Chip makers inspect 300 mm wafers for faults under fixed optics. Builders of inspection tools need a wafer stage that takes a wafer from the handler, holds it flat by vacuum, slides it from centre to edge under the lens, turns it, and corrects focus continually while it turns. We expect to sell 150 a year.

The wafer is 0.775 mm thick, and the handler grips it by the rim. No metal may touch it. The tool stands in falling clean air at 20 to 24 °C, runs round the clock and is serviced yearly. A fault in the drive must not wreck the stage.

The stage bolts to the tool's cross axis with six M8 screws from below, at x = −200, 0 and 200 mm, y = ±103 mm. The tool supplies 48 V drives, whose current limits can be set up to 2 A, and vacuum 70 kPa below ambient through a 4 mm hose. The stage is placed by hoist with its slide locked.

| Need | Target or limit |
|---|---|
| Slide travel | at least 160 mm |
| Centre to edge, 150 mm | within 0.7 s |
| Lift | at least 8 mm |
| Heat from holding any height | at most 2 W |
| Turning | endless, to 120 rpm |
| Face run-out at wafer edge | at most 15 µm |
| Wafer underside left free | outer 14 mm |
| Contact with wafer back | at most 3% |
| Air drawn, wafer held | at most 5 l/min |
| Size in all positions, loose cable apart | 560 x 420 x 270 mm high |
| Mass | at most 40 kg |
| Cost to make | €12,000 |

We are a precision machine builder with machining, grinding, sheet-metal work, assembly and a clean room. Regular suppliers cover castings, forgings, extrusions, mouldings, technical ceramics, windings, springs, heat treatment, plating, optics and motion components.

# The design

**What the moves ask for**

A 150 mm move in 0.7 s, half speeding up and half braking, needs 4 x 0.15 / 0.7² = 1.2 m/s². I expect about 32 kg in all, of which some 12 kg stays still. The moving 20 kg then needs 25 N, and I allow 15 N more for friction and cables.

The hardest load is a runaway. With 75 N over 180 mm, the slide arrives with 13.5 J. Stopped in 10 mm, that is about 1.4 kN, or 70 m/s². The 10.5 kg that is lifted then pulls sideways with about 750 N.

**Slide below, lift between, turntable on top**

The turntable goes on top, so the wafer turns about its own centre at any slide position. All drives lie below the wafer, where falling air carries particles away from it.

Air bearings would run more smoothly, but their precision parts and air supply would take too much of the €12,000. I choose catalogue crossed-roller rails and one crossed-roller ring. One type of optical read head serves all three axes for the same reason.

**A motor that fits between the rails**

A ball screw is the cheaper drive. But besides the rails it adds a nut and end bearings that wear and need grease, in a tool that runs round the clock and is serviced once a year. A flat linear motor has no touching parts. It lies under the carriage and adds no length: with 180 mm of travel a 300 mm carriage takes 480 of the 560 mm, and the cable chain needs some of the rest.

Thirty magnets at 16 mm pitch lie on a 9 mm steel back iron. Twelve flat coils hang above them, 0.7 mm clear at the potted face. A core with teeth would give more force but would cog. I put a plain 4 mm laminated core above the coils, sixteen and a half poles long so that its end forces cancel. I estimate 75 N and 31 W at 2 A, and a downward pull of 190 N, all to be tested.

The rollers take that pull, but the carriage deck must not sag into the gap. As a beam 272 mm long, a plain 8 mm deck under this pull and the weight of the lifted head, 300 N together, sinks 0.14 mm. Two ribs, 12 x 20 mm, bring this to about 0.02 mm.

The roller cages are 376 mm long and go half as far as the carriage, so they stay on the 470 mm fixed rails over the working stroke. A pinion on each cage runs between two racks and stops it creeping. At each end two shock absorbers take 18 J together.

**Floating the head**

A screw lift would hold its height without current. But focus correction would work it to and fro over the same few threads all day. A voice coil has nothing to wear. Alone it would have to hold 103 N; at an estimated 13 N per ampere and 4 Ω that is 8 A and 250 W.

So four springs carry the weight. Each gives 0.415 N/mm and is compressed by 62 mm, from 89 to 27: 4 x 0.415 x 62 = 103 N. Over ±5 mm their force changes by 8.3 N each way. Steel rings at the ends of the coil can draw the magnet outward and cancel an estimated 6.7 N of this. With wafer, cables and friction the coil needs about 6 N, which costs 0.9 W.

Four 16 mm hardened rods run in preloaded ball cages on a 150 mm square. Four fixed bushes would fight each other. Each therefore has 0.25 mm of room all round in its post and is bonded once all the rods are in.

**Turning without a cable or a rubbing seal**

The magnets sit on the rotor and the windings in the housing, so no wire crosses the turning joint. The magnet gap is 0.8 mm. Chuck, hub and rotor have an inertia of about 0.02 kg m²; reaching 120 rpm in 0.25 s takes about 1 N m. I estimate that the motor gives 4 N m.

Vacuum must cross the joint. A lip seal would wear and shed. Instead the shaft's 9.93 mm nose turns in a 10 mm bore over 17 mm of length, 0.5 mm of it chamfer. Laminar flow through this 0.035 mm gap is about 1 l/min when centred, and at most 2.5 times that if the nose runs off centre. A vent feeds the gap with room air, so that none is drawn through the greased bearing.

**What touches the wafer**

The chuck is silicon carbide: hard, stiff and no metal. At 266.7 mm across it leaves 16.6 mm of the wafer free. The wafer lies on 332 pins of 1.2 mm, a rim land and a land round each screw. At 13.4 mm pitch and full vacuum, it sags about 2.4 µm between pins. Closer pins would cut that but touch more wafer.

The chuck stands on three lapped rests of an aluminium hub. Three points define its plane, so bolting it down does not bend it to the hub.

**How the pieces are made at 150 a year**

- Base, carriage, housing and forcer tray are milled from aluminium plate and nickel plated. That volume does not repay casting patterns, and plate has no pores to leak. Seats that must agree are cut in one set-up; inside corners are round.
- Posts, cups, can and rotor are turned. Shaft and rods are ground after turning, with reliefs at the shoulders.
- Cable brackets are laser-cut stainless sheet with one bend.
- Cores are bonded laser-cut laminations; coils are wound, then potted or impregnated.
- The chuck blank is pressed, and its ducts and pins are machined before firing, while it is soft. Firing scatters by about 1%, so the rim is ground afterwards to follow the fired land. The chuck has no threads, and its ducts are plugged at the rim.
- Rails, cages, ring bearing, ball bushes, magnets, encoders, shock absorbers, cable chain and connectors are bought.

**Putting it together against the magnets**

1. Screw in the back iron and glue on the magnets and travel scale. Fit fixed rails, racks and cages, and hold the moving rails against them in a jig.
2. Build up the carriage with springs, posts, voice coil and forcer.
3. Let the carriage down on four M6 jack screws, because the track pulls it. Screw it to the moving rails and set their preload.
4. Build the spindle on its bearing and fit it in the housing. Lower the stator on a press ram, since the rotor magnets pull here too. Fit the hub and touch up its rests to 2 µm while the spindle turns.
5. Lower the rotary unit with its rods into the ball cages, join the push rod and bond the bushes.
6. Fit cables and chuck. Trim the springs through the windows in the posts until the coil draws no current at mid lift.

For the hoist, two screws through the carriage enter holes in the base and lock the slide between four M8 eyes.

**Check against the brief**

- Slide travel: met, 180 mm between buffers.
- Drive fault: to be tested; a runaway slide brings 13.5 J, the motor adds 0.75 J while it is stopped, and the shock absorbers take 18 J. Whether the ball cages bear the 750 N and its tilting moment without dents must be worked out first.
- 150 mm in 0.7 s: to be tested; about 40 N needed of an estimated 75 N.
- Lift: met, 10 mm between rubber stops.
- Holding heat: to be tested; 0.9 W estimated at the ends of the lift.
- Endless turning to 120 rpm: nothing limits the angle; speed to be tested.
- Edge run-out: to be tested. One rest 2 µm high on the 130 mm circle tilts the chuck by 2 µm in 97.5 mm, which is 6.2 µm across the wafer. The bearing's 2.5 µm, if all tilt over its 66 mm roller circle, adds 11 µm: too much, even before the chuck adds its own. Touching up the rests removes part of it; what remains must be worked out before release, and may call for a truer bearing.
- Free rim: met, 16.1 mm with the largest chuck.
- Contact: met, 2.1%, or 2.5% with the widest fired land.
- No metal on the wafer: met; it lies on silicon carbide, 0.5 mm above the screw heads.
- Air drawn: to be tested; 1 to 2.5 l/min through the gap, plus leakage under the wafer.
- Size: met, about 506 x 366 x 241 mm. The cable chain overhangs the base by about 26 mm at one end.
- Mass: 32 kg estimated, to be weighed.
- Cost: not costed; parts and hours have to be priced before release. Catalogue bearings, one read head type and no casting tools serve it.
- M8 pattern, hose and supply: met as given, with the lift drive set to 1 A.
- Focus while turning: to be tested; at 1 A the coil has about 7 N left to move 10.5 kg.
- Round the clock, serviced yearly: not shown; the life of guides, bearing, grease and cables is still to be calculated.
- Clean air at 20 to 24 °C: to be tested, by counting particles at the wafer and checking the rail preload with the forcer warm.

Some weak spots stay open. Without current nothing holds the slide or the angle, and the head only floats; I still have to ask the buyer whether the tool needs brakes. Blanks that shrink too far are lost. The open magnet track attracts steel tools, which must be kept away: one that snaps onto it can trap a finger. So two polyethylene covers, 15 mm thick, come with each stage. For service the slide is locked with the same two screws as for the hoist, and the covers are laid over the free magnets at both ends, each with a lip down over the end of the base. Above poles of 16 mm pitch the pull falls as e^(−2πz/16): a 5 mm sheet would leave 14% of it, 15 mm leaves 0.3%. At the ends of the track it falls more slowly, so the covers must still be tried with steel tools before release. They come off before the drives are switched on, and the model leaves them out.

design.py (build123d, millimetres) builds the pieces and their assembly, and ends with product, the parts list, where each made piece names the folder of its shop programs. Its other words: bodies: what moves as one, the first standing still; joins: how the copies of a body hold; joints: a tree, each at 0 in the pose drawn; stops: copies that meet at the end of a range; loops: pins that close a linkage; couples: gears, screws, belts and cables; springs: their two ends; order: each copy with the way it comes from, and how far; show: about six seconds of the product at work; limp: a chain's hinge; part_of: the larger machine; carries: the load of its use; yearly: how many are made in a year; spec: the ratings, loads, sizes and flows of such a product; turn: leaves its place by turning; harnesses: wires and cables with their ends, holds and runs, cut to length; tolerances: datums, sizes and fits that matter, by piece. Part 1 of 3:

FILE: design.py
"""Wafer stage: a linear motor axis that carries a voice coil lift, a direct-drive rotary axis and a vacuum pin chuck."""

from math import cos, dist, hypot, pi, radians, sin, tan

from build123d import *


def polar(r, angle):
    return r * cos(radians(angle)), r * sin(radians(angle))


def bolt_circle(d, n, start=0):
    return [polar(d / 2, start + 360 * i / n) for i in range(n)]


def row(pitch, n):
    return [pitch * (i - (n - 1) / 2) for i in range(n)]


# Metric screws
PITCH = {3: 0.5, 4: 0.7, 5: 0.8, 6: 1, 8: 1.25}
THREAD_DEPTH = {3: 8, 4: 10, 5: 12, 6: 14, 8: 14}
CLEAR = {3: 3.4, 4: 4.5, 5: 5.5, 6: 6.6}
COUNTERBORE = {4: (8, 4.4), 6: (11, 6)}
SINK = 2.24  # ISO 10642 head over thread diameter
GLUE_PLAY, SLIP = 0.06, 0.03

# Base
BASE_L, BASE_W = 480, 310
FLOOR_Z, LEDGE_Z, SEAT_Z, SHOULDER_Z = 15, 20, 21, 35
SHOULDER_IN, SHOULDER_OUT = 95, 111
STOP_X, STOP_Y = 226, 80
WINDOW_R = 6.5
CORNER_X, CORNER_Y = STOP_X - WINDOW_R, SHOULDER_IN - WINDOW_R
TRUSS_PITCH, TRUSS_Y, TRUSS_H = 75.5, 70.5, 35
WINDOWS = [[(CORNER_X, CORNER_Y), (CORNER_X - 28, CORNER_Y), (CORNER_X, CORNER_Y - 28)],  # centres of the corners, right half
           [(CORNER_X, -CORNER_Y), (CORNER_X, 16 - CORNER_Y), (CORNER_X - 16, -CORNER_Y)],
           [(140.5, -65), (163.5, -88), (186.5, -65)],
           *[[(i * TRUSS_PITCH + (-1) ** i * u * TRUSS_H, TRUSS_Y + (-1) ** i * v * TRUSS_H / 2) for u, v in ((-1, -1), (1, -1), (0, 1))]
             for i in range(3)]]
PORT_D, PORTS = 20, [(x, -68.5) for x in row(27, 9)]
SHOULDERS = row(SHOULDER_IN + SHOULDER_OUT, 2)
EYE_X = (-185, 161)  # DIN 580 M8 on ISO 7092 washers, with the carriage between them
EYE_HOLES = [(x, y) for x in EYE_X for y in SHOULDERS]
MOUNT_HOLES = [(x, y) for x in row(200, 3) for y in SHOULDERS]  # bolted to the tool from below
EDGE_HOLES, EDGE_Z = [-230, -200, -15, 15, 200, 230], 8
TAB_W, TAB_H = 18, 19  # clamps the tool's earth lead; ends above the underside

# Magnet track, north and south in turn
TRACK_Y, TRACK_W = -6, 100
IRON_W, IRON_T = 101.6, 9
POLE_PITCH, MAGNET_W, MAGNET_T, TRACK_MAGNETS = 16, 14.7, 4, 30
IRON_HOLES = [(x, y) for x in row(104, 5) for y in row(70, 2)]
TRACK_GAP = 0.7  # the magnets pull the forcer down with 190 N
MOTOR_AMPS, LIFT_AMPS = 2, 1  # without end; the tool's 48 V drives limit and fuse them

# Guides: size 6 crossed-roller rails, 15 x 31 a pair
RAIL_W, RAIL_H, PAIR_W, RAIL_HOLE, RAIL_PITCH = 14, 15, 31, 6, 50
RAIL_BORE, RAIL_BORE_DEPTH = 9.5, 5.2
FIXED_RAIL_L = 470
RAIL_TOP, GUIDE_Z, GUIDE_Y = SEAT_Z + RAIL_H, SEAT_Z + RAIL_H / 2, SHOULDER_OUT + PAIR_W / 2
FIXED_Y, MOVING_Y = SHOULDER_OUT + RAIL_HOLE, SHOULDER_OUT + PAIR_W - RAIL_HOLE
HOLDER_X, HOLDER_W, HOLDER_TIP, HOLDER_T, HOLDER_BOSS = 1.5 * RAIL_PITCH, 12, 10, 2.4, 4
HOLDER_HOLES = [(x, y) for y in (-FIXED_Y, FIXED_Y) for x in (-HOLDER_X, HOLDER_X)]
RAIL_HOLES = [(x, y) for y in (-FIXED_Y, FIXED_Y) for x in row(RAIL_PITCH, 10) if abs(x) != HOLDER_X]
ROLLER_D, ROLLER_X = 6, [x for x in row(8.7, 43) if x]
CAGE_L, CAGE_T, CAGE_H = 376, 2.6, 13
MODULE, PINION_TEETH, PINION_PIN = 0.4, 12, 1.5
PINION_R = MODULE * PINION_TEETH / 2
RACK_L, RACK_W, RACK_T, RACK_GAPS, BACKLASH = 2 * HOLDER_X + 8, 2.5, 1.5, 89, 0.12
RACK_BACK = PINION_R - MODULE + RACK_W

# Carriage
STROKE = 180
CAR_X = -STROKE / 2
CAR_L, CAR_W, CAR_Z, CAR_TOP = 300, 300, 22, 45
DECK_Z, RELIEF_IN, PRELOAD_GAP = 37, 109, 0.3  # underside
RELIEFS = [(GUIDE_Y + RACK_BACK + 0.2, RAIL_TOP + RACK_T + 0.5),  # outer edge and height: room for the pinion and the glued moving rack,
           (GUIDE_Y - 0.5, 39)]  # room for the rack holders
RIB_X, RIB_W, RIB_H, RIB_CHAMFER = 104, 12, 20, 9
CAR_HOLES = [(x, y) for y in (-MOVING_Y, MOVING_Y) for x in row(RAIL_PITCH, 6)]
BUMPER_D, BUMPER_BODY, BUMPER_L, BUTTON_D = 12, 52, 18, 7.6
BUMPER_Y, BUMPER_Z, BUMPER_NUT_T = (STOP_Y + CORNER_Y) / 2, 28, 4
DOG_X, DOG_L, DOG_W, DOG_Z = STOP_X - STROKE / 2 - BUMPER_L, 16, 18, 19
# Four M6 screws let the carriage down on the shoulders and lift it off; for carrying, two of them enter the lock holes
JACK_X = 88
JACK_HOLES = [(x, y) for x in (-JACK_X, JACK_X) for y in SHOULDERS]
LOCK_HOLES, LOCK_D, LOCK_DEPTH = [(sum(EYE_X) / 2 - JACK_X, y) for y in SHOULDERS], 6.2, 8

# Forcer: twelve flat coils over sixteen poles, under a core without teeth; 75 N and 31 W at 2 A
COILS, COIL_PITCH = 12, 4 * POLE_PITCH / 3
COIL_W, COIL_H, COIL_EYE, COIL_R, COIL_SKIN = 8.5, 9, 4, 1.5, 0.3
CORE_L, CORE_T = COILS * COIL_PITCH + POLE_PITCH / 2, 4  # with the half pole its ends cancel: cogging under 0.5 N
CORE_Z = COIL_SKIN + COIL_H
POCKET_L, POCKET_W, POCKET_H = CORE_L + 4, 120, CORE_Z + CORE_T
TRAY_L, TRAY_W, TRAY_R = POCKET_L + 8, 136, 8.5
FORCER_Z = FLOOR_Z + MAGNET_T + TRACK_GAP
TRAY_H = DECK_Z - FORCER_Z
TRAY_HOLES = [(x, y) for x in row(250, 2) + row(76, 2) for y in row((TRAY_W + POCKET_W) / 2, 2)]
CHANNEL_L, CHANNEL_W, CHANNEL_DEPTH = 55, IN / 4, 2
LEAD_X, LEAD_HOLE = 74, 10

# Encoders: one type of read head on all three axes
HEAD_L, HEAD_W, HEAD_H, EAR_L, EAR_T, HEAD_GAP = 18, 12, 11, 34, 3, 1
EAR_HOLES, HEAD_ROOM, HEAD_R = row(27, 2), 3, 2.5
SCALE_L, SCALE_W, SCALE_T, SCALE_Y, LIFT_SCALE_L = 232, 10, 2, -87, 30
BRACKET_L, BRACKET_W, BRACKET_T, BRACKET_HOLES, CABLE_HOLE = 56, 18, 4, row(47, 2), 8
BRACKET_LEG = CAR_TOP - (FLOOR_Z + SCALE_T + HEAD_GAP + HEAD_H + EAR_T)
BAR_X, BAR_Y, BAR_W, BAR_T, BAR_L, BAR_HOLES = -50, -12, 22, 10, 56, row(12, 2)
STAND_Y, STAND_L, STAND_EYE = BAR_Y + SCALE_T + HEAD_GAP + HEAD_H, 92, 72
DISC_D, DISC_BORE, DISC_TRACK, DISC_HEAD_ANGLE = 128, 104, 58, -120

# Lift guides; the springs carry the 10.5 kg that is lifted
LIFT = 5  # each way
POSTS = [(x, y) for y in row(150, 2) for x in row(150, 2)]
POST_D, POST_H, POST_PORT_Z = 44, 75, 57
POST_HOLES = bolt_circle(36, 3)
BUSH_D, BUSH_BORE, BUSH_L, BUSH_Z, BUSH_PLAY = 32, 24, 35, 43, 0.5
BALL_CAGE_L, BALL_PRELOAD = 56, 0.004  # cage and balls as one sleeve
ROD_D, ROD_Z, SPIGOT_D, SPIGOT_L, SPIGOT_RELIEF, TIP_D, TIP_L = 16, 31.5, 12, 14, 11.4, 6, 2
ROD_BAND = [-0.003, 0.002]  # keeps the balls preloaded by 0.001 to 0.006
WELL_BORE, WELL_H, LEDGE_BORE, TRIM_WINDOW = 28, BUSH_Z - 2, BUSH_BORE + 1, (16, 12)
SPRING_D, SPRING_WIRE, SPRING_COILS, SPRING_FREE, SPRING_Z = 23.7, 1.4, 8.5, 89, 7  # too short to buckle
SPRING_SPIGOT = SPRING_D - 2 * SPRING_WIRE - 0.4
PAD_D, PAD_T, PAD_H, TOMMY_D, TOMMY_DEPTH, TRIM_TOP = 26, 4, 7, 2, 4, 18
CUP_D, CUP_T, CUP_BORE, CUP_DEPTH = 27, 1.5, 19, 4
SPRING_L = ROD_Z + CUP_DEPTH - CUP_T - SPRING_Z
CAGE_SPRING_D, CAGE_WIRE, CAGE_COILS, CAGE_FREE = 18.5, 0.6, 3, 18  # carries the ball cage, so that it doesn't creep
CAGE_SPRING_L = BUSH_Z - ROD_Z

# Voice coil, inside
POLE_D, POLE_BORE, POLE_T, LIFT_MAGNET_H = 36, 5.2, 6.5, 18
MOVER_H = 2 * POLE_T + LIFT_MAGNET_H
BUFFER_D, BUFFER_BORE, BUFFER_T = 34, 18, 5
MOVER_Z = CAR_TOP + BUFFER_T + LIFT
CAP_D, CAP_H, CAP_T, CAP_Z = 50, 14, 3, MOVER_H + 2 * (LIFT + BUFFER_T)
RING_BORE, RING_T = 45, 1.9  # the end rings draw the poles outward: 6.7 N against the springs' 8.3 N at full lift
CAN_D, CAN_BORE, CAN_H = 63, 51, CAP_Z - 2 * RING_T
CAN_HOLES = bolt_circle((CAN_D + CAN_BORE) / 2, 3, 90)
SEAM_D, SEAM_Z, SEAM_W = CAN_D - 0.8, 16, 0.8
BOBBIN_BORE, LIFT_COIL_BORE, LIFT_COIL_D, LIFT_COIL_H, BOBBIN_WEB = 38, 41, 50, 21, 2
LIFT_COIL_Z = [CAN_H / 2 - BOBBIN_WEB / 2 - LIFT_COIL_H, CAN_H / 2 + BOBBIN_WEB / 2]
NOTCH_DEPTH = (CAN_D - LIFT_COIL_BORE) / 2 - 0.3
PUSH_D, PUSH_FLATS, PUSH_FLAT_L = 14, 12, 8

# Rotary housing
HOUSING_Z, HOUSING_D, HOUSING_H, FLANGE_D, FLANGE_Z = 156, 192, 57, 200, 40
LUG_D, LUG_Z, LUG_FILLET = 22, 7, 6
LID_T, LID_HOLES = 1.9, bolt_circle(190, 4, 22.5)
SOCKET_X, SOCKET_Z, SOCKET_HOLE, SOCKET_STEM, SOCKET_T, SOCKET_HOLES = 99, 48.5, 10, 3, 2, row(20, 2)
SOCKET_NOSE, ELBOW_BOX, ELBOW_DROP = (8, 7), (24, 14, 11), 16
HOUSING_FLOOR, WELL_D = 6, 172

# Torque motor, 180 x 30, 24 slots and 22 poles
STATOR_D, STATOR_H, STATOR_Z = 180, 30, 16
SLOTS, SLOT_W, SLOT_IN, SLOT_OUT, SLOT_MOUTH, END_TURN = 24, 9, 68, 83, 3, 9
ROTOR_D, ROTOR_BORE, ROTOR_H, ROTOR_WEB = 124, 112, 39, 5
POLES, ARC_T, ARC_ANGLE, ROTOR_GAP = 22, 3, 14, 0.8

# Spindle on a preloaded crossed-roller ring
BEARING_BORE, BEARING_D, BEARING_W, BEARING_PITCH, BEARING_Z = 35, 95, 15, 66, 20
INNER_CIRCLE, OUTER_HOLES = 45, bolt_circle(83, 8)
INNER_HOLES, NECK_HOLES = bolt_circle(INNER_CIRCLE, 8, 22.5), bolt_circle(INNER_CIRCLE, 4, 45)
BOSS_D, BOSS_H, BOSS_NOTCH, RECESS_D, RECESS_Z, VENT_AT = 100, BEARING_Z + 4, 17, 74, BEARING_Z - 0.5, polar(34, 112.5)
NOSE_BORE, NOSE_Z = 10, 2.5
NOSE_D = NOSE_BORE - 0.07
NECK_D, NECK_Z, HUB_Z = 56, BEARING_Z + BEARING_W, 53
SEAT_D, SEAT_L, UNDERCUT_W, UNDERCUT = BEARING_BORE - 0.01, 8, 2, 0.6
ROTOR_Z, WEB_Z = HUB_Z - ROTOR_H, HUB_Z - ROTOR_WEB
COLLAR_D, COLLAR_T, COLLAR_HOLES = 74, 6, bolt_circle(66, 6, 30)
PILOT_D, PILOT_DEPTH, VACUUM_BORE = 20, 2, 5
SEAL_BORE, SEAL_CORD, SEAL_GROOVE_D, SEAL_GLAND = 10, 2, 15.4, 1.55
HUB_D, HUB_H, HUB_T, HUB_SINK, REST_D, REST_H = 144, 16, 8, 6.5, 13, 0.5
SHAFT_TOP, SEAL_Z = HUB_Z + HUB_H + PILOT_DEPTH - 0.15, HUB_Z + HUB_H + PILOT_DEPTH - SEAL_GLAND
DOWEL_D, DOWEL_L, DOWEL_OUT, DOWEL_AT = 3, 8, 2.5, Rot(0, 0, 45) * Pos(52, 0)
FEED_D, FEED_H, FEED_SPIGOT, FEED_STUD, FEED_CHAMBER, FEED_PORT_Z = 62, 12, 2, 12, 11, 5
FEED_HOLES, RELIEF_D, RELIEF_W = bolt_circle(54, 4, 45), 6.2, 2.5
PUSH_L = HOUSING_Z - FEED_H - MOVER_Z - MOVER_H
ROD_L = HOUSING_Z + LUG_Z - CAR_TOP - ROD_Z

# Chuck, for a 300 mm wafer that is gripped by its rim
CHUCK_D, CHUCK_T, CHUCK_ANGLE = 266.7, 10, 48
CHUCK_Z = HOUSING_Z + HUB_Z + HUB_H
PIN_D, PIN_H, PIN_PITCH, PIN_RING, RING_PINS, LAND_W = 1.2, 0.4, 13.4, 259, 60, 0.8
RIM_LAND = 1.2  # its inner side stays as fired; the rim is ground to follow it, within 1 of CHUCK_D
CHUCK_HOLES, CHUCK_CLEAR, CHUCK_BORE, CHUCK_SEAT = bolt_circle(130, 3, 45), 5, 9, 5
SUCTION_D, SUCTION_HOLES = 1.5, [p for i in (1, 2, 3) for p in bolt_circle(75.5 * i, 4)]
DUCT_D, PLUG_D, PLUG_L = 3, 2.9, 6
WASHER_T = 0.5
CHIP_AT, CHIP_W, CHIP_T, CHIP_POCKET = (111, -17), 9.5, 0.7, 10
PINS = bolt_circle(PIN_RING, RING_PINS, 3) + [
    (x, y) for x in row(PIN_PITCH, 20) for y in row(PIN_PITCH, 20)
    if hypot(x, y) < PIN_RING / 2 - 4 and all(dist((x, y), p) > 7.5 for p in [*CHUCK_HOLES, CHIP_AT])]

# Cable chain, 19 x 40 inside, and its brackets
LINK_PITCH, LINK_H, LINK_W, LINK_WALL, LINK_BAR, LINK_BAR_T, LINK_BEND = 30.5, 25, 46, 3.5, 14, 3, 37
SHEET_T, SHELF_T, BEND = 2.28, 3.42, 1.1  # inner bend radius in thicknesses
FOOT_LIFT, LINKS, LOW_LINKS, BEND_LINKS = 0.5, 11, 4.5, 5
CHAIN_X, CHAIN_Y, CHAIN_Z = -66.5, 182, LEDGE_Z + FOOT_LIFT + LINK_H / 2


def link_angles(travel):
    """The slope of each link; the bend rolls along half as fast as the carriage."""
    start = LOW_LINKS - travel / 2 / LINK_PITCH
    turned = [max(i - start, 0) ** 2 - max(i - start - BEND_LINKS, 0) ** 2 for i in range(LINKS + 1)]
    return [90 / BEND_LINKS * (b - a) for a, b in zip(turned, turned[1:])]


LINK_ANGLES = link_angles(0)
PIVOTS = [(CHAIN_X - sum(polar(LINK_PITCH, a)[0] for a in LINK_ANGLES[:i]), CHAIN_Y,
           CHAIN_Z + sum(polar(LINK_PITCH, a)[1] for a in LINK_ANGLES[:i])) for i in range(len(LINK_ANGLES) + 1)]
TOP_X, _, TOP_Z = PIVOTS[-1]
END_HOLES, SHELF_EDGE = row(22, 2), CHAIN_Y + LINK_W / 2 + 1
MOUNT_L, MOUNT_H, STAND_TIE_Z = 38, 5, 24  # tie mounts
PILLAR_D, PILLAR_L, PILLAR_Y = 8, 85, 118  # stands inside the bundle
COMB_X, COMB_L, COMB_DROP = 34, 18, 3.5
LANES = {"travel motor": 15.5, "lift coil": 9.9, "travel encoder": 5.4, "lift encoder": 0.3, "turn encoder": -4.8,
         "vacuum": -9.5, "turn motor": -15.5}
TRAY_SPAN, TRAY_SCREWS = (-215, -50), [-200, -132, -64]
SHELF_SPAN, SHELF_SCREWS, SHELF_SCREW_Z = (-188, -122), [-180, -152, -130], 40.5

# Spare cable, coiled clear of the carriage's sweep, with its plugs laid on the floor
HANK_X, HANK_Y, HANK_Z, HANK_PITCH, HANK_TURNS, HANK_SKEW = 128, 216, 96, 10, 3, 15
HANK_R = dict(zip(LANES, [85.5, 90.8, 67.5, 62.7, 57.9, 72.2, 78.2]))
TIE_ANGLES = [90, 210]
PLUG_T, POLE_STEP = 15, 5.08
PLUGS = {name: (x, y, PLUG_T / 2) for name, (x, y) in
         zip(LANES, [(10, 238), (96, 166), (66, 178), (16, 206), (86, 268), (50, 224), (4, 260)])}

UP = (Align.CENTER, Align.CENTER, Align.MIN)
DOWN = (Align.CENTER, Align.CENTER, Align.MAX)
FLIP = Rot(180, 0, 0)
TO_FRONT, TO_REAR, TO_LEFT, TO_RIGHT = Rot(90, 0, 0), Rot(-90, 0, 0), Rot(0, -90, 0), Rot(0, 90, 0)


def shifted(points, dx=0, dy=0):
    return [(x + dx, y + dy) for x, y in points]


def above(points, z):
    return [Pos(x, y, z) for x, y in points]


def below(points, z):
    return [Pos(x, y, z) * FLIP for x, y in points]


POST_SCREWS = [p for x, y in POSTS for p in shifted([(u, v) if x > 0 else (-u, -v) for u, v in POST_HOLES], x, y)]
BRACKET_SCREWS = [(x, SCALE_Y) for x in BRACKET_HOLES]
BAR_SCREWS = [(BAR_X + x, BAR_Y) for x in BAR_HOLES]
STAND_SCREWS = [(BAR_X + x, STAND_Y) for x in BAR_HOLES]
DISC_HEAD = Rot(0, 0, DISC_HEAD_ANGLE - 90) * Pos(0, DISC_TRACK)
DISC_HEAD_SCREWS = [tuple((DISC_HEAD * Pos(x, 0)).position)[:2] for x in EAR_HOLES]
HEADS = [Pos(CAR_X, SCALE_Y, CAR_TOP - BRACKET_LEG - EAR_T),
         Pos(CAR_X + BAR_X, STAND_Y + BAR_T / 2, CAR_TOP + STAND_EYE) * TO_REAR * Rot(0, 0, 90),
         Pos(CAR_X, 0, HOUSING_Z) * DISC_HEAD * FLIP]
EDGE_PLACES = [Pos(x, -BASE_W / 2, EDGE_Z) * TO_FRONT for x in EDGE_HOLES]
TRAY_PLACES = [Pos(x, BASE_W / 2, EDGE_Z - 2) * TO_REAR for x in TRAY_SCREWS]
SHELF_PLACES = [Pos(x - CAR_X, CAR_W / 2, SHELF_SCREW_Z) * TO_REAR for x in SHELF_SCREWS]
PRELOAD_PLACES = [Pos(x, CAR_W / 2, GUIDE_Z) * TO_REAR for x in row(RAIL_PITCH, 6)]
BUMPER_PLACES = [Pos(x, y, BUMPER_Z) * way for x, way in ((-DOG_X, TO_LEFT), (DOG_X, TO_RIGHT)) for y in (-BUMPER_Y, BUMPER_Y)]
ROLLER_PLACES = [Pos(x, 0, 0) * Rot(45 if i % 2 else -45, 0, 0) for i, x in enumerate(ROLLER_X)]
BAR_PLACES = below([(x, 0) for x in BAR_HOLES], 0)
POST_PORT = Pos(POST_D / 2, 0, POST_PORT_Z) * TO_RIGHT
STAND_PORT = Pos(-BAR_W / 2, 0, STAND_TIE_Z) * TO_LEFT
HOUSING_PORT = Pos(polar(91, 20)) * Rot(0, 0, 140) * FLIP
TIE_MOUNTS = [Pos(CAR_X + BAR_X, STAND_Y, CAR_TOP) * STAND_PORT, Pos(CAR_X, 0, CAR_TOP) * Pos(POSTS[3]) * POST_PORT,
              Pos(CAR_X, 0, HOUSING_Z) * HOUSING_PORT]
PILLAR_FOOT = Pos(RIB_X, PILLAR_Y, CAR_TOP + RIB_H)
TOMMY_PLACES = [Rot(0, 0, a) * Pos(PAD_D / 2, 0, PAD_T / 2) * TO_RIGHT for a in range(15, 360, 30)]
CAN_PORT = Pos(CAN_D / 2, 0, CAN_H / 2) * TO_RIGHT
FEED_PORT = Pos(FEED_D / 2 - 1, 0, FEED_PORT_Z) * TO_RIGHT
SOCKET_PORT = Pos(SOCKET_X, 0, SOCKET_Z) * TO_RIGHT
SOCKET_PLACES = [SOCKET_PORT * Pos(0, y) for y in SOCKET_HOLES]


# Features, for use inside BuildPart
def disc(d, z0, z1, mode=Mode.ADD):
    with Locations((0, 0, z0)):
        Cylinder(d / 2, z1 - z0, align=UP, mode=mode)


def bore(d, z0, z1):
    disc(d, z0, z1, Mode.SUBTRACT)


def block(xs, ys, zs, mode=Mode.ADD):
    with Locations((sum(xs) / 2, sum(ys) / 2, sum(zs) / 2)):
        Box(*(abs(b - a) for a, b in (xs, ys, zs)), mode=mode)


def drilled(places, d, depth):
    with Locations(*places):
        Cylinder(d / 2, depth, align=DOWN, mode=Mode.SUBTRACT)


def tapped(places, m):
    drilled(places, m, THREAD_DEPTH[m])
    drilled(places, round(m - PITCH[m], 1), THREAD_DEPTH[m] + 3 * PITCH[m])


def counterbored(places, m, depth):
    drilled(places, CLEAR[m], depth)
    drilled(places, *COUNTERBORE[m])


def countersunk(places, m, depth):
    drilled(places, CLEAR[m], depth)
    with Locations(*places):
        Cone(0, SINK * m / 2, SINK * m / 2, align=DOWN, mode=Mode.SUBTRACT)


def rim(part, d, z):
    return [e for e in part.edges().filter_by(GeomType.CIRCLE) if abs(e.radius - d / 2) + abs(e.arc_center.Z - z) < 0.001]


def tube(d, inside, h):
    with BuildPart() as p:
        disc(d, 0, h)
        bore(inside, 0, h)
    return p.part


def slab(length, width, h):
    with BuildPart() as p:
        Box(length, width, h, align=UP)
    return p.part


# Linear axis
def make_base():
    with BuildSketch() as windows:
        for corners in WINDOWS:
            Polygon(*corners, align=None)
        offset(amount=WINDOW_R)
        mirror(about=Plane.YZ)  # left half
    ends = row(BASE_L, 2)
    with BuildPart() as p:
        Box(BASE_L, BASE_W, LEDGE_Z, align=UP)
        Box(BASE_L, 2 * (SHOULDER_OUT + RAIL_W), SEAT_Z, align=UP)
        Box(BASE_L, 2 * SHOULDER_OUT, SHOULDER_Z, align=UP)
        with BuildSketch(Plane.XY.offset(FLOOR_Z)):
            RectangleRounded(2 * STOP_X, 2 * SHOULDER_IN, WINDOW_R)
            Rectangle(BASE_L, 2 * STOP_Y)
        extrude(amount=SHOULDER_Z, mode=Mode.SUBTRACT)
        block(ends, [TRACK_Y + y for y in row(IRON_W + 0.2, 2)], (FLOOR_Z - IRON_T, FLOOR_Z), Mode.SUBTRACT)
        extrude(windows.sketch, FLOOR_Z, dir=(0, 0, 1), mode=Mode.SUBTRACT)
        drilled(above(PORTS, FLOOR_Z), PORT_D, FLOOR_Z)
        countersunk(below(shifted(IRON_HOLES, dy=TRACK_Y), 0), 5, FLOOR_Z)
        tapped(above(EYE_HOLES, SHOULDER_Z) + below(MOUNT_HOLES, 0), 8)
        drilled(above(LOCK_HOLES, SHOULDER_Z), LOCK_D, LOCK_DEPTH)
        tapped(above(RAIL_HOLES, SEAT_Z) + EDGE_PLACES, 5)
        tapped(above(HOLDER_HOLES, SEAT_Z) + TRAY_PLACES, 4)
    return p.part


def make_back_iron():
    with BuildPart() as p:
        Box(BASE_L, IRON_W, IRON_T, align=UP)
        drilled(above(IRON_HOLES, IRON_T), 5, IRON_T)
    return p.part


def make_earth_tab():
    with BuildPart() as p:
        with BuildSketch():
            with Locations((0, LEDGE_Z - EDGE_Z - TAB_H / 2)):
                RectangleRounded(TAB_W, TAB_H, 3)
            Circle(CLEAR[5] / 2, mode=Mode.SUBTRACT)
        extrude(amount=SHEET_T)
    return p.part


def make_rail(length, holes, hole_d):
    """The screw holes lie on y = 0, the vee looks toward +y."""
    places = above([(x, 0) for x in row(RAIL_PITCH, holes)], RAIL_H / 2)
    with BuildPart() as p:
        block(row(length, 2), (-RAIL_HOLE, RAIL_W - RAIL_HOLE), row(RAIL_H, 2))
        with Locations((0, PAIR_W / 2 - RAIL_HOLE)):
            Box(length, ROLLER_D, ROLLER_D, rotation=(45, 0, 0), mode=Mode.SUBTRACT)
        drilled(places, hole_d, RAIL_H)
        drilled(places, RAIL_BORE, RAIL_BORE_DEPTH)
    return p.part


def make_roller():
    with BuildPart() as p:
        Cylinder(ROLLER_D / 2, ROLLER_D - 0.2)
    return p.part


def make_roller_cage():
    with BuildPart() as p:
        Box(CAGE_L, CAGE_T, CAGE_H)
        disc(CAGE_T - 0.2, 0, RAIL_H / 2 + 0.2)
        disc(PINION_PIN, 0, RAIL_H / 2 + RACK_T)
        disc(CAGE_T - 0.2, RAIL_H / 2 + RACK_T - 0.05, RAIL_H / 2 + RACK_T + 0.2)
        with Locations(*ROLLER_PLACES):
            Cylinder(ROLLER_D / 2, ROLLER_D - 0.2, mode=Mode.SUBTRACT)
    return p.part


def make_pinion():
    flank = [(PINION_R + MODULE * r, MODULE * w) for r, w in ((-1.4, 0.62), (-0.4, 0.8), (0, 0.77), (0.5, 0.58), (1, 0.28))]
    with BuildPart() as p:
        with BuildSketch():
            Circle(PINION_R - 1.25 * MODULE)
            with PolarLocations(0, PINION_TEETH):
                Polygon(*[(r, -w) for r, w in flank], *reversed(flank), align=None)
            Circle(PINION_PIN / 2 + 0.02, mode=Mode.SUBTRACT)
        extrude(amount=RACK_T - 0.3)
    return p.part


def make_rack():
    """The pitch line lies on y = 0, the teeth point toward +y."""
    flank = [(pi * MODULE / 4 + BACKLASH / 2 + y * tan(radians(20)), y) for y in (-1.25 * MODULE, MODULE)]
    with BuildPart() as p:
        with BuildSketch():
            with Locations((0, MODULE - RACK_W / 2)):
                Rectangle(RACK_L, RACK_W)
            with GridLocations(pi * MODULE, 0, RACK_GAPS, 1):
                Polygon(*flank, *[(-x, y) for x, y in reversed(flank)], align=None, mode=Mode.SUBTRACT)
        extrude(amount=RACK_T)
    return p.part


def make_rack_holder():
    """The rebate under its tip sets the rack's mesh and holds its end down."""
    back, tip = GUIDE_Y - RACK_BACK - FIXED_Y, RAIL_W - RAIL_HOLE
    side = [(HOLDER_W / 2, -RAIL_HOLE), (HOLDER_W / 2, back - 1), (HOLDER_TIP / 2, tip)]
    with BuildPart() as p:
        with BuildSketch():
            Polygon(*side, *[(-x, y) for x, y in reversed(side)], align=None)
        extrude(amount=HOLDER_T)
        block(row(HOLDER_W, 2), (back, tip), (0, RACK_T), Mode.SUBTRACT)
        disc(RAIL_BORE - 0.2, -HOLDER_BOSS, 0)
        countersunk([Pos(0, 0, HOLDER_T)], 4, HOLDER_T + HOLDER_BOSS)
    return p.part


def make_carriage():
    """Heights count from the underside of the base."""
    ends, wall = row(CAR_L, 2), SHOULDER_OUT + PAIR_W
    with BuildPart() as p:
        block(ends, row(CAR_W, 2), (CAR_Z, CAR_TOP))
        with Locations((-RIB_X, 0, CAR_TOP), (RIB_X, 0, CAR_TOP)):
            Box(RIB_W, CAR_W, RIB_H, align=UP)
        chamfer(p.edges().filter_by(Axis.X).group_by(Axis.Z)[-1], RIB_CHAMFER)
        block(ends, (-wall, wall + PRELOAD_GAP), (CAR_Z, RAIL_TOP), Mode.SUBTRACT)
        block(ends, (-RELIEF_IN, RELIEF_IN), (CAR_Z, DECK_Z), Mode.SUBTRACT)
        for y, z in RELIEFS:
            for side in (-1, 1):
                block(ends, (side * RELIEF_IN, side * y), (CAR_Z, z), Mode.SUBTRACT)
        with Locations((0, 0, DOG_Z)), GridLocations(2 * DOG_X - DOG_L, 2 * BUMPER_Y, 2, 2):
            Box(DOG_L, DOG_W, DECK_Z - DOG_Z, align=UP)
        with BuildSketch(Plane.XY.offset(DECK_Z)), Locations((0, SCALE_Y)):
            RectangleRounded(EAR_L + HEAD_ROOM, HEAD_W + HEAD_ROOM, HEAD_R)
        extrude(amount=CAR_TOP - DECK_Z, mode=Mode.SUBTRACT)
        counterbored(above(CAR_HOLES, CAR_TOP), 6, CAR_TOP - RAIL_TOP)
        counterbored(above(shifted(TRAY_HOLES, dy=TRACK_Y), CAR_TOP), 4, CAR_TOP - DECK_Z)
        for points, m in ((STAND_SCREWS, 5), (POST_SCREWS, 4), (CAN_HOLES, 3)):
            countersunk(below(points, DECK_Z), m, CAR_TOP - DECK_Z)
        drilled(above(BRACKET_SCREWS, CAR_TOP), 3, CAR_TOP - DECK_Z)
        drilled([Pos(LEAD_X, TRACK_Y, CAR_TOP)], LEAD_HOLE, CAR_TOP - DECK_Z)
        drilled(PRELOAD_PLACES, 4, CAR_W / 2 - wall)
        drilled(above(JACK_HOLES + POSTS, CAR_TOP), 6, CAR_TOP - DECK_Z)
        drilled(BUMPER_PLACES, BUMPER_D, DOG_L)
        tapped(SHELF_PLACES, 4)
        tapped([PILLAR_FOOT], 5)
    return p.part


def make_bumper():
    # A shock absorber, in one piece with its plunger out
    with BuildPart() as p:
        disc(BUMPER_D, -BUMPER_BODY, 0)
        disc(3.2, 0, BUMPER_L)
        disc(BUTTON_D, BUMPER_L - 8, BUMPER_L)
    return p.part


def make_bumper_nut():
    with BuildPart() as p:
        with BuildSketch():
            RegularPolygon(BUMPER_D / 2 + 1, 6, major_radius=False)
            Circle(BUMPER_D / 2, mode=Mode.SUBTRACT)
        extrude(amount=BUMPER_NUT_T)
    return p.part


def make_forcer_tray():
    """The leads cross over the core in the channel."""
    with BuildPart() as p:
        with BuildSketch():
            RectangleRounded(TRAY_L, TRAY_W, TRAY_R)
        extrude(amount=TRAY_H)
        with BuildSketch():
            RectangleRounded(POCKET_L, POCKET_W, TRAY_R)
        extrude(amount=POCKET_H, mode=Mode.SUBTRACT)
        with BuildSketch(Plane.XY.offset(POCKET_H)), Locations((LEAD_X, CHANNEL_L / 2)):
            SlotCenterToCenter(CHANNEL_L, CHANNEL_W, rotation=90)
        extrude(amount=CHANNEL_DEPTH, mode=Mode.SUBTRACT)
        tapped(above(TRAY_HOLES, TRAY_H), 4)
        drilled([Pos(LEAD_X, 0, TRAY_H)], LEAD_HOLE, TRAY_H)
    return p.part


def make_forcer_core():
    return slab(CORE_L, TRACK_W, CORE_T)


def make_forcer_coil():
    # Every third coil is of one phase, all wound alike; their links and the earth on the core are potted in, undrawn
    with BuildPart() as p:
        with BuildSketch():
            RectangleRounded(COIL_EYE + 2 * COIL_W, TRACK_W + 2 * COIL_W, COIL_R + COIL_W)
            RectangleRounded(COIL_EYE, TRACK_W, COIL_R, mode=Mode.SUBTRACT)
        extrude(amount=COIL_H)
    return p.part


def make_potting():
    core, coil = make_forcer_core(), make_forcer_coil()
    with BuildPart() as p:
        with BuildSketch():
            RectangleRounded(POCKET_L, POCKET_W, TRAY_R)
        extrude(amount=POCKET_H)
        with Locations((0, 0, COIL_SKIN)), GridLocations(COIL_PITCH, 0, COILS, 1):
            add(coil, mode=Mode.SUBTRACT)
        with Locations((0, 0, CORE_Z)):
            add(core, mode=Mode.SUBTRACT)
    return p.part


def make_read_head():
    """Looks down from its ears."""
    with BuildPart() as p:
        Box(EAR_L, HEAD_W, EAR_T, align=UP)
        Box(HEAD_L, HEAD_W, HEAD_H, align=DOWN)
        drilled([Pos(x, 0, EAR_T) for x in EAR_HOLES], CLEAR[3], EAR_T)
    return p.part


def make_head_bracket():
    with BuildPart() as p:
        with BuildSketch():
            RectangleRounded(BRACKET_L, BRACKET_W, HEAD_R)
        extrude(amount=BRACKET_T)
        Box(EAR_L, HEAD_W, BRACKET_LEG, align=DOWN)
        bore(CABLE_HOLE, -BRACKET_LEG, BRACKET_T)
        drilled([Pos(x, 0, BRACKET_T) for x in BRACKET_HOLES], CLEAR[3], BRACKET_T)
        tapped(below([(x, 0) for x in EAR_HOLES], -BRACKET_LEG), 3)
    return p.part


# Lift
def make_guide_post():
    """The bush floats until all four rods are in, and is then bonded through the side port."""
    with BuildPart() as p:
        disc(POST_D, 0, POST_H)
        chamfer(rim(p, POST_D, POST_H), 1)
        bore(BUSH_D + BUSH_PLAY, BUSH_Z, POST_H)
        bore(LEDGE_BORE, WELL_H, BUSH_Z)
        bore(WELL_BORE, 0, WELL_H)
        block((-POST_D, 0), row(TRIM_WINDOW[0], 2), (0, TRIM_WINDOW[1]), Mode.SUBTRACT)
        tapped(below(POST_HOLES, 0), 4)
        drilled([POST_PORT], 4, POST_D / 4)
    return p.part


def make_guide_rod(stock=0):
    with BuildPart() as p:
        disc(TIP_D - 0.1, -TIP_L, 0)
        disc(ROD_D + 2 * stock, 0, ROD_L)
        disc(SPIGOT_RELIEF, ROD_L, ROD_L + RELIEF_W)
        disc(SPIGOT_D - SLIP + 2 * stock, ROD_L + RELIEF_W, ROD_L + SPIGOT_L)
        chamfer(rim(p, ROD_D + 2 * stock, 0) + rim(p, SPIGOT_D - SLIP + 2 * stock, ROD_L + SPIGOT_L), 0.8 + stock)
        chamfer(rim(p, TIP_D - 0.1, -TIP_L), 0.8)
        tapped([Pos(0, 0, ROD_L + SPIGOT_L)], 6)
    return p.part


def make_spring_pad():
    """A nut on the trim screw. A pin through the post's window turns it, with the chuck on: 3 mm and 5% either way."""
    with BuildPart() as p:
        disc(PAD_D, 0, PAD_T)
        disc(SPRING_SPIGOT, PAD_T, PAD_H)
        bore(6, 0, PAD_H)
        drilled(TOMMY_PLACES, TOMMY_D, TOMMY_DEPTH)
    return p.part


def make_spring_cup():
    """The rod stands in it; until then the post's ledge holds it down on the spring."""
    with BuildPart() as p:
        disc(SPRING_SPIGOT, -TIP_L, CUP_DEPTH)
        disc(CUP_D, CUP_DEPTH - CUP_T, CUP_DEPTH)
        bore(CUP_BORE, 0, CUP_DEPTH)
        bore(TIP_D, -TIP_L, 0)
    return p.part


def make_lift_spring():
    return tube(SPRING_D, SPRING_D - 2 * SPRING_WIRE, SPRING_L)


def make_cage_spring():
    return tube(CAGE_SPRING_D, CAGE_SPRING_D - 2 * CAGE_WIRE, CAGE_SPRING_L)


def make_coil_can():
    with BuildPart() as p:
        disc(CAN_D, 0, SEAM_Z)
        disc(SEAM_D, SEAM_Z, SEAM_Z + SEAM_W)
        disc(CAN_D, SEAM_Z + SEAM_W, CAN_H)
        bore(CAN_BORE, 0, CAN_H)
        tapped(above(CAN_HOLES, CAN_H) + below(CAN_HOLES, 0), 3)
        drilled([CAN_PORT], CABLE_HOLE, CAN_D / 4)
    return p.part


def make_end_ring():
    with BuildPart() as p:
        disc(CAN_D, 0, RING_T)
        bore(RING_BORE, 0, RING_T)
        drilled(above(CAN_HOLES, RING_T), CLEAR[3], RING_T)
    return p.part


def make_can_cap():
    with BuildPart() as p:
        disc(CAN_D, 0, CAP_T)
        disc(CAP_D, CAP_T, CAP_H)
        chamfer(rim(p, CAP_D, CAP_H), 1)
        bore(PUSH_D + 2, 0, CAP_H)
        drilled(above(CAN_HOLES, CAP_T), CLEAR[3], CAP_T)
    return p.part


def make_bobbin():
    """The wire crosses the web, and the leads leave, through the notch."""
    with BuildPart() as p:
        disc(CAN_BORE - 2 * GLUE_PLAY, 0, CAN_H - 0.1)
        for z in LIFT_COIL_Z:
            bore(CAN_BORE, z, z + LIFT_COIL_H)
            disc(LIFT_COIL_BORE, z, z + LIFT_COIL_H)
        bore(BOBBIN_BORE, 0, CAN_H)
        drilled([CAN_PORT], CABLE_HOLE, NOTCH_DEPTH)
    return p.part


def make_lift_coil():
    """The two are wound against each other from one wire."""
    return tube(LIFT_COIL_D, LIFT_COIL_BORE, LIFT_COIL_H)


def make_pole_disc():
    return tube(POLE_D, POLE_BORE, POLE_T)


def make_lift_buffer():
    return tube(BUFFER_D, BUFFER_BORE, BUFFER_T)


def make_push_rod():
    with BuildPart() as p:
        disc(PUSH_D, 0, PUSH_L)
        for side in (-1, 1):
            block(row(PUSH_D, 2), (side * PUSH_FLATS / 2, side * PUSH_D), (PUSH_L - PUSH_FLAT_L, PUSH_L), Mode.SUBTRACT)
        tapped([Pos(0, 0, PUSH_L)], 8)
        tapped([FLIP], 5)
    return p.part


def make_scale_bar():
    with BuildPart() as p:
        Box(BAR_W, BAR_T, BAR_L, align=UP)
        tapped(BAR_PLACES, 5)
    return p.part


def make_head_stand():
    with BuildPart() as p:
        Box(BAR_W, BAR_T, STAND_L, align=UP)
        with BuildSketch(Plane.XZ), Locations((0, STAND_EYE)):
            RectangleRounded(HEAD_W + HEAD_ROOM, HEAD_L + HEAD_ROOM, HEAD_R)
        extrude(amount=BAR_T, both=True, mode=Mode.SUBTRACT)
        drilled([Pos(0, BAR_T / 2, STAND_EYE + z) * TO_REAR for z in EAR_HOLES], 3, BAR_T)
        tapped([STAND_PORT], 4)
        tapped(BAR_PLACES, 5)
    return p.part


# Rotary axis
def make_housing(stock=0):
    """Stock is left in the bearing seat for the boring head."""
    reach = hypot(*POSTS[0])
    with BuildPart() as p:
        disc(HOUSING_D, 0, LUG_Z)
        for d, z0, z1 in ((HOUSING_D, LUG_Z, FLANGE_Z), (FLANGE_D, FLANGE_Z, HOUSING_H)):
            with BuildSketch(Plane.XY.offset(z0)):
                Circle(d / 2 + LUG_FILLET)
                for angle in (45, -45):
                    SlotCenterToCenter(2 * reach, LUG_D + 2 * LUG_FILLET, rotation=angle)
                offset(amount=-LUG_FILLET)
            extrude(amount=z1 - z0)
        block((SOCKET_X, FLANGE_D), row(FLANGE_D, 2), (FLANGE_Z, HOUSING_H), Mode.SUBTRACT)
        bore(STATOR_D + GLUE_PLAY, STATOR_Z, HOUSING_H)
        bore(WELL_D, HOUSING_FLOOR, STATOR_Z)
        disc(BOSS_D, HOUSING_FLOOR, BOSS_H)
        bore(BEARING_D - 2 * stock, BEARING_Z, BOSS_H)
        bore(RECESS_D, RECESS_Z, BEARING_Z)
        bore(NOSE_BORE, 0, RECESS_Z)
        drilled([Pos(*VENT_AT, RECESS_Z)], DUCT_D, RECESS_Z)
        with BuildSketch(Plane.XY.offset(HOUSING_FLOOR)), Locations((BAR_X, BAR_Y)):
            SlotCenterToCenter(8, BOSS_NOTCH)
        extrude(amount=BOSS_H, mode=Mode.SUBTRACT)
        counterbored(below(OUTER_HOLES, 0), 4, BEARING_Z)
        with BuildSketch(), Locations(DISC_HEAD):
            RectangleRounded(HEAD_L + HEAD_ROOM, HEAD_W + HEAD_ROOM, HEAD_R)
        extrude(amount=HOUSING_FLOOR, mode=Mode.SUBTRACT)
        drilled(below(DISC_HEAD_SCREWS, 0), 3, HOUSING_FLOOR)
        drilled(below(POSTS, LUG_Z), SPIGOT_D, SPIGOT_L + 2)
        counterbored(above(POSTS, HOUSING_H), 6, HOUSING_H - LUG_Z)
        countersunk(above(BAR_SCREWS, HOUSING_FLOOR), 5, HOUSING_FLOOR)
        tapped(above(LID_HOLES, HOUSING_H) + below(FEED_HOLES, 0), 3)
        tapped([HOUSING_PORT], 4)
        drilled([SOCKET_PORT], SOCKET_HOLE, FLANGE_D - STATOR_D)
        drilled(SOCKET_PLACES, 3, FLANGE_D - STATOR_D)
    return p.part


def make_lid():
    with BuildPart() as p:
        disc(2 * SOCKET_X, 0, LID_T)
        bore(NECK_D + 2, 0, LID_T)
        drilled(above(LID_HOLES, LID_T), CLEAR[3], LID_T)
    return p.part


def make_stator_core(stock=0):
    with BuildPart() as p:
        with BuildSketch():
            Circle(STATOR_D / 2 + stock)
            Circle(ROTOR_D / 2 + ARC_T + ROTOR_GAP, mode=Mode.SUBTRACT)
            with PolarLocations((SLOT_IN + SLOT_OUT) / 2, SLOTS):
                Rectangle(SLOT_OUT - SLOT_IN, SLOT_W, mode=Mode.SUBTRACT)
            with PolarLocations(SLOT_IN, SLOTS):
                Rectangle(SLOT_W, SLOT_MOUTH, mode=Mode.SUBTRACT)
        extrude(amount=STATOR_H)
    return p.part


def make_stator_winding():
    with BuildPart() as p:
        for z in (-END_TURN, STATOR_H):
            disc(2 * SLOT_OUT + 2, z, z + END_TURN)
            bore(2 * SLOT_IN - 1, z, z + END_TURN)
        with BuildSketch(), PolarLocations((SLOT_IN + SLOT_OUT) / 2, SLOTS):
            Rectangle(SLOT_OUT - SLOT_IN - 0.1, SLOT_W - 0.1)  # with its slot liner
        extrude(amount=STATOR_H)
    return p.part


def make_rotor():
    with BuildPart() as p:
        disc(ROTOR_D, 0, ROTOR_H)
        bore(ROTOR_BORE, 0, ROTOR_H - ROTOR_WEB)
        bore(NECK_D, 0, ROTOR_H)
        drilled(above(COLLAR_HOLES, ROTOR_H), CLEAR[3], ROTOR_WEB)
    return p.part


def make_rotor_magnet():
    with BuildPart() as p:
        with BuildSketch(Plane.XZ), Locations((ROTOR_D / 2, 0)):
            Rectangle(ARC_T, STATOR_H, align=Align.MIN)
        revolve(revolution_arc=ARC_ANGLE)
    return p.part


def make_shaft(stock=0):
    """Heights count from the underside of the housing; stock is left on nose, seat, pilot and both shoulders for grinding."""
    nose, seat, pilot = NOSE_D + 2 * stock, SEAT_D + 2 * stock, PILOT_D - SLIP + 2 * stock
    with BuildPart() as p:
        disc(nose, NOSE_Z, NECK_Z - SEAT_L - UNDERCUT_W)
        disc(NOSE_D - UNDERCUT, NOSE_Z + 1, NECK_Z)
        disc(seat, NECK_Z - SEAT_L, NECK_Z - UNDERCUT_W)
        disc(SEAT_D - UNDERCUT, NECK_Z - UNDERCUT_W, NECK_Z)
        disc(NECK_D - SLIP, NECK_Z - stock, HUB_Z + stock)
        disc(COLLAR_D, WEB_Z - COLLAR_T, WEB_Z)
        disc(PILOT_D - UNDERCUT, HUB_Z, HUB_Z + UNDERCUT_W)
        disc(pilot, HUB_Z + UNDERCUT_W, SHAFT_TOP)
        chamfer(rim(p, nose, NOSE_Z) + rim(p, seat, NECK_Z - SEAT_L) + rim(p, pilot, SHAFT_TOP), 0.5 + stock)
        bore(SEAL_GROOVE_D, SEAL_Z, SHAFT_TOP)
        disc(SEAL_BORE, SEAL_Z, SHAFT_TOP)
        bore(VACUUM_BORE, NOSE_Z, SHAFT_TOP)
        counterbored(above(INNER_HOLES, HUB_Z), 4, HUB_Z - NECK_Z)
        tapped(above(NECK_HOLES, HUB_Z), 4)
        drilled(above(COLLAR_HOLES, WEB_Z), 3, COLLAR_T)
    return p.part


def make_bearing_ring(d, inside, holes):
    with BuildPart() as p:
        disc(d, 0, BEARING_W)
        bore(inside, 0, BEARING_W)
        drilled(above(holes, BEARING_W), 4, BEARING_W)
    return p.part


def make_hub(stock=0, rest=REST_H):
    """The chuck lies on three rests; stock is left on them and on the neck, which are lapped parallel."""
    top = HUB_H + stock
    with BuildPart() as p:
        disc(NECK_D - 1, -stock, HUB_H - HUB_T)
        disc(HUB_D, HUB_H - HUB_T, top - rest)
        with Locations(*above(CHUCK_HOLES, top)):
            Cylinder(REST_D / 2, REST_H, align=DOWN)
        bore(PILOT_D, -stock, top)
        drilled(above(NECK_HOLES, top), CLEAR[4], top + stock)
        drilled(above(NECK_HOLES, HUB_H), COUNTERBORE[4][0], HUB_SINK)
        drilled(above(CHUCK_HOLES, top), 4, top)
        drilled([DOWEL_AT * Pos(0, 0, top)], DOWEL_D, top)
    return p.part


def make_vacuum_feed():
    top = FEED_H + FEED_SPIGOT
    with BuildPart() as p:
        disc(8, -FEED_STUD, -RELIEF_W)
        disc(RELIEF_D, -RELIEF_W, 0)
        disc(FEED_D, 0, FEED_H)
        bore(SEAL_GROOVE_D, FEED_H - SEAL_GLAND, FEED_H)
        disc(NOSE_BORE - SLIP, FEED_H - SEAL_GLAND, top)
        bore(VACUUM_BORE, top - FEED_CHAMBER, top)
        chamfer(rim(p, NOSE_BORE - SLIP, top) + rim(p, 8, -FEED_STUD), 0.8)
        block((FEED_PORT.position.X, FEED_D), row(FEED_D, 2), (0, FEED_H), Mode.SUBTRACT)
        drilled(below(FEED_HOLES, 0), CLEAR[3], FEED_H)
        tapped([FEED_PORT], 5)
        drilled([FEED_PORT], DUCT_D, FEED_PORT.position.X)
    return p.part


def make_fitting():
    with BuildPart() as p:
        with BuildSketch():
            RegularPolygon(4, 6, major_radius=False, rotation=30)
        extrude(amount=6)
        disc(7.8, 6, 15)
        disc(5, -4, 0)
        bore(2.5, -4, 15)
    return p.part


def keyed_nose():
    d, length = SOCKET_NOSE
    with BuildPart() as p:
        disc(d, 0, length)
        block((-d, 1 - d / 2), row(d, 2), (0, length), Mode.SUBTRACT)
    return p.part


def make_motor_socket():
    with BuildPart() as p:
        with BuildSketch():
            RectangleRounded(ELBOW_BOX[1], 2 * SOCKET_HOLES[1] + 7, 3)
        extrude(amount=SOCKET_T)
        disc(SOCKET_HOLE - 0.2, -SOCKET_STEM, 0)
        add(Pos(0, 0, SOCKET_T) * keyed_nose())
        drilled([Pos(0, y, SOCKET_T) for y in SOCKET_HOLES], CLEAR[3], SOCKET_T)
    return p.part


def make_elbow_plug():
    with BuildPart() as p:
        with Locations((ELBOW_DROP - ELBOW_BOX[0] / 2, 0)):
            Box(*ELBOW_BOX, align=UP)
        fillet(p.edges().filter_by(Axis.X), 1.5)
        add(keyed_nose(), mode=Mode.SUBTRACT)
    return p.part

def make_chuck(stock=0, rim_stock=0):
    """The wafer lies on the pins, the rim land and a land round each screw.
    The fired blank has stock for grinding, more of it at the rim, and no screw holes yet."""
    field, top = CHUCK_T - PIN_H, CHUCK_T + stock
    with BuildPart() as p:
        disc(CHUCK_D + 2 * rim_stock, -stock, top)
        chamfer(rim(p, CHUCK_D + 2 * rim_stock, -stock), 0.5 + stock + rim_stock)
        with Locations((0, 0, CHUCK_T / 2)):
            for way in (TO_RIGHT, TO_REAR):
                Cylinder(DUCT_D / 2, 2 * CHUCK_D, rotation=way, mode=Mode.SUBTRACT)
        bore(2 * DUCT_D, -stock, CHUCK_T / 2 + 2)
        bore(PILOT_D - 2 * stock, -stock, PILOT_DEPTH - stock)
        with BuildSketch(Plane.XY.offset(-stock)), Locations(DOWEL_AT):
            SlotCenterToCenter(2, DOWEL_D + 0.1)
        extrude(amount=DOWEL_OUT + 0.5 + stock, mode=Mode.SUBTRACT)
        drilled(above(SUCTION_HOLES, top), SUCTION_D, top - CHUCK_T / 2)
        if not stock:
            drilled(above(CHUCK_HOLES, top), CHUCK_CLEAR, top)
        drilled(above(CHUCK_HOLES, top), CHUCK_BORE, top - CHUCK_SEAT)
        with BuildSketch(Plane.XY.offset(field - CHIP_T)), Locations(CHIP_AT):
            Rectangle(CHIP_POCKET, CHIP_POCKET)
            with GridLocations(CHIP_POCKET, CHIP_POCKET, 2, 2):
                Circle(SUCTION_D / 2)
        extrude(amount=CHUCK_T, mode=Mode.SUBTRACT)
        with BuildSketch(Plane.XY.offset(field)):
            Circle(CHUCK_D / 2 - RIM_LAND)
            with Locations(*CHUCK_HOLES):
                Circle(CHUCK_BORE / 2 + LAND_W, mode=Mode.SUBTRACT)
            with Locations(*PINS):
                Circle(PIN_D / 2, mode=Mode.SUBTRACT)
        extrude(amount=CHUCK_T, mode=Mode.SUBTRACT)
    return p.part


def make_rim_plug():
    with BuildPart() as p:
        disc(PLUG_D, 0, PLUG_L)
    return p.part


# Cable chain
def make_chain_link(foot=None):
    """Pins at x = 0, eyes one pitch toward -x. An end link has a foot with a comb for cable ties."""
    inner, half, rise = LINK_W - 2 * LINK_WALL, LINK_W - LINK_WALL, LINK_H / 2 - LINK_BAR_T - COMB_DROP
    with BuildPart() as p:
        with BuildSketch(Plane.XZ), Locations((-LINK_PITCH / 2, 0)):
            SlotCenterToCenter(LINK_PITCH, LINK_H)
        extrude(amount=LINK_W / 2, both=True)
        drilled([way * Pos(0, 0, LINK_W / 2) for way in (TO_FRONT, TO_REAR)], LINK_H + 2, LINK_WALL / 2 + 0.1)
        Cylinder(3, LINK_W, rotation=TO_FRONT)
        with Locations((-LINK_PITCH, 0)):
            Cylinder(LINK_H / 2 + 1, half + 0.2, rotation=TO_FRONT, mode=Mode.SUBTRACT)
            Cylinder(3.1, LINK_W, rotation=TO_FRONT, mode=Mode.SUBTRACT)
        Box(4 * LINK_PITCH, inner, LINK_H, mode=Mode.SUBTRACT)
        with Locations(*[(-LINK_PITCH / 2, 0, z) for z in row(LINK_H - LINK_BAR_T, 2)]):
            Box(LINK_BAR, inner, LINK_BAR_T)
        if foot:
            with Locations(foot):
                Box(LINK_PITCH - LINK_BAR, inner - 1, LINK_BAR_T + FOOT_LIFT, align=DOWN)
            with Locations(foot * Pos(COMB_X, 0)):
                Box(COMB_X, inner - 1, LINK_BAR_T + FOOT_LIFT, align=(Align.MAX, Align.CENTER, Align.MAX))
                Box(LINK_BAR_T, inner - 1, rise, align=(Align.MAX, Align.CENTER, Align.MIN))
                with Locations(*[(0, y, rise) for y in LANES.values()]):
                    Box(COMB_L, 2.4, LINK_BAR_T, align=(Align.MIN, Align.CENTER, Align.MAX))
            countersunk([foot * Pos(0, y) for y in END_HOLES], 4, LINK_BAR_T + FOOT_LIFT)
    return p.part


def angle_bracket(t, span, face, top, bottom, screws, screw_z, end_x):
    """Its upright leg lies on y = 0, and its shelf carries a chain end."""
    width = SHELF_EDGE - face
    with BuildPart() as p:
        with BuildSketch(Plane.YZ.offset(span[0])) as section:
            Polygon((0, bottom), (t, bottom), (t, top - t), (width, top - t), (width, top), (0, top), align=None)
            fillet(section.vertices().sort_by_distance((t, top - t))[0], BEND * t)
            fillet(section.vertices().sort_by_distance((0, top))[0], BEND * t + t)
        extrude(amount=span[1] - span[0])
        drilled([Pos(x, 0, screw_z) * TO_FRONT for x in screws] + [Pos(end_x, CHAIN_Y - face + y, top) for y in END_HOLES], CLEAR[4], t)
    return p.part


CHAIN_TRAY = (SHEET_T, TRAY_SPAN, BASE_W / 2, LEDGE_Z, 0.5, TRAY_SCREWS, EDGE_Z - 2, CHAIN_X)
CHAIN_BRACKET = (SHELF_T, SHELF_SPAN, CAR_W / 2, TOP_Z - LINK_H / 2 - FOOT_LIFT, SHELF_SCREW_Z - 7, SHELF_SCREWS, SHELF_SCREW_Z, TOP_X)


def make_chain_tray():
    return angle_bracket(*CHAIN_TRAY)


def make_chain_bracket():
    return angle_bracket(*CHAIN_BRACKET)


# Standard parts
def make_tie_mount():
    with BuildPart() as p:
        disc(9, 0, MOUNT_H)
        block(row(MOUNT_L, 2), row(5, 2), (MOUNT_H - 2, MOUNT_H))
        bore(CLEAR[4], 0, MOUNT_H)
    return p.part
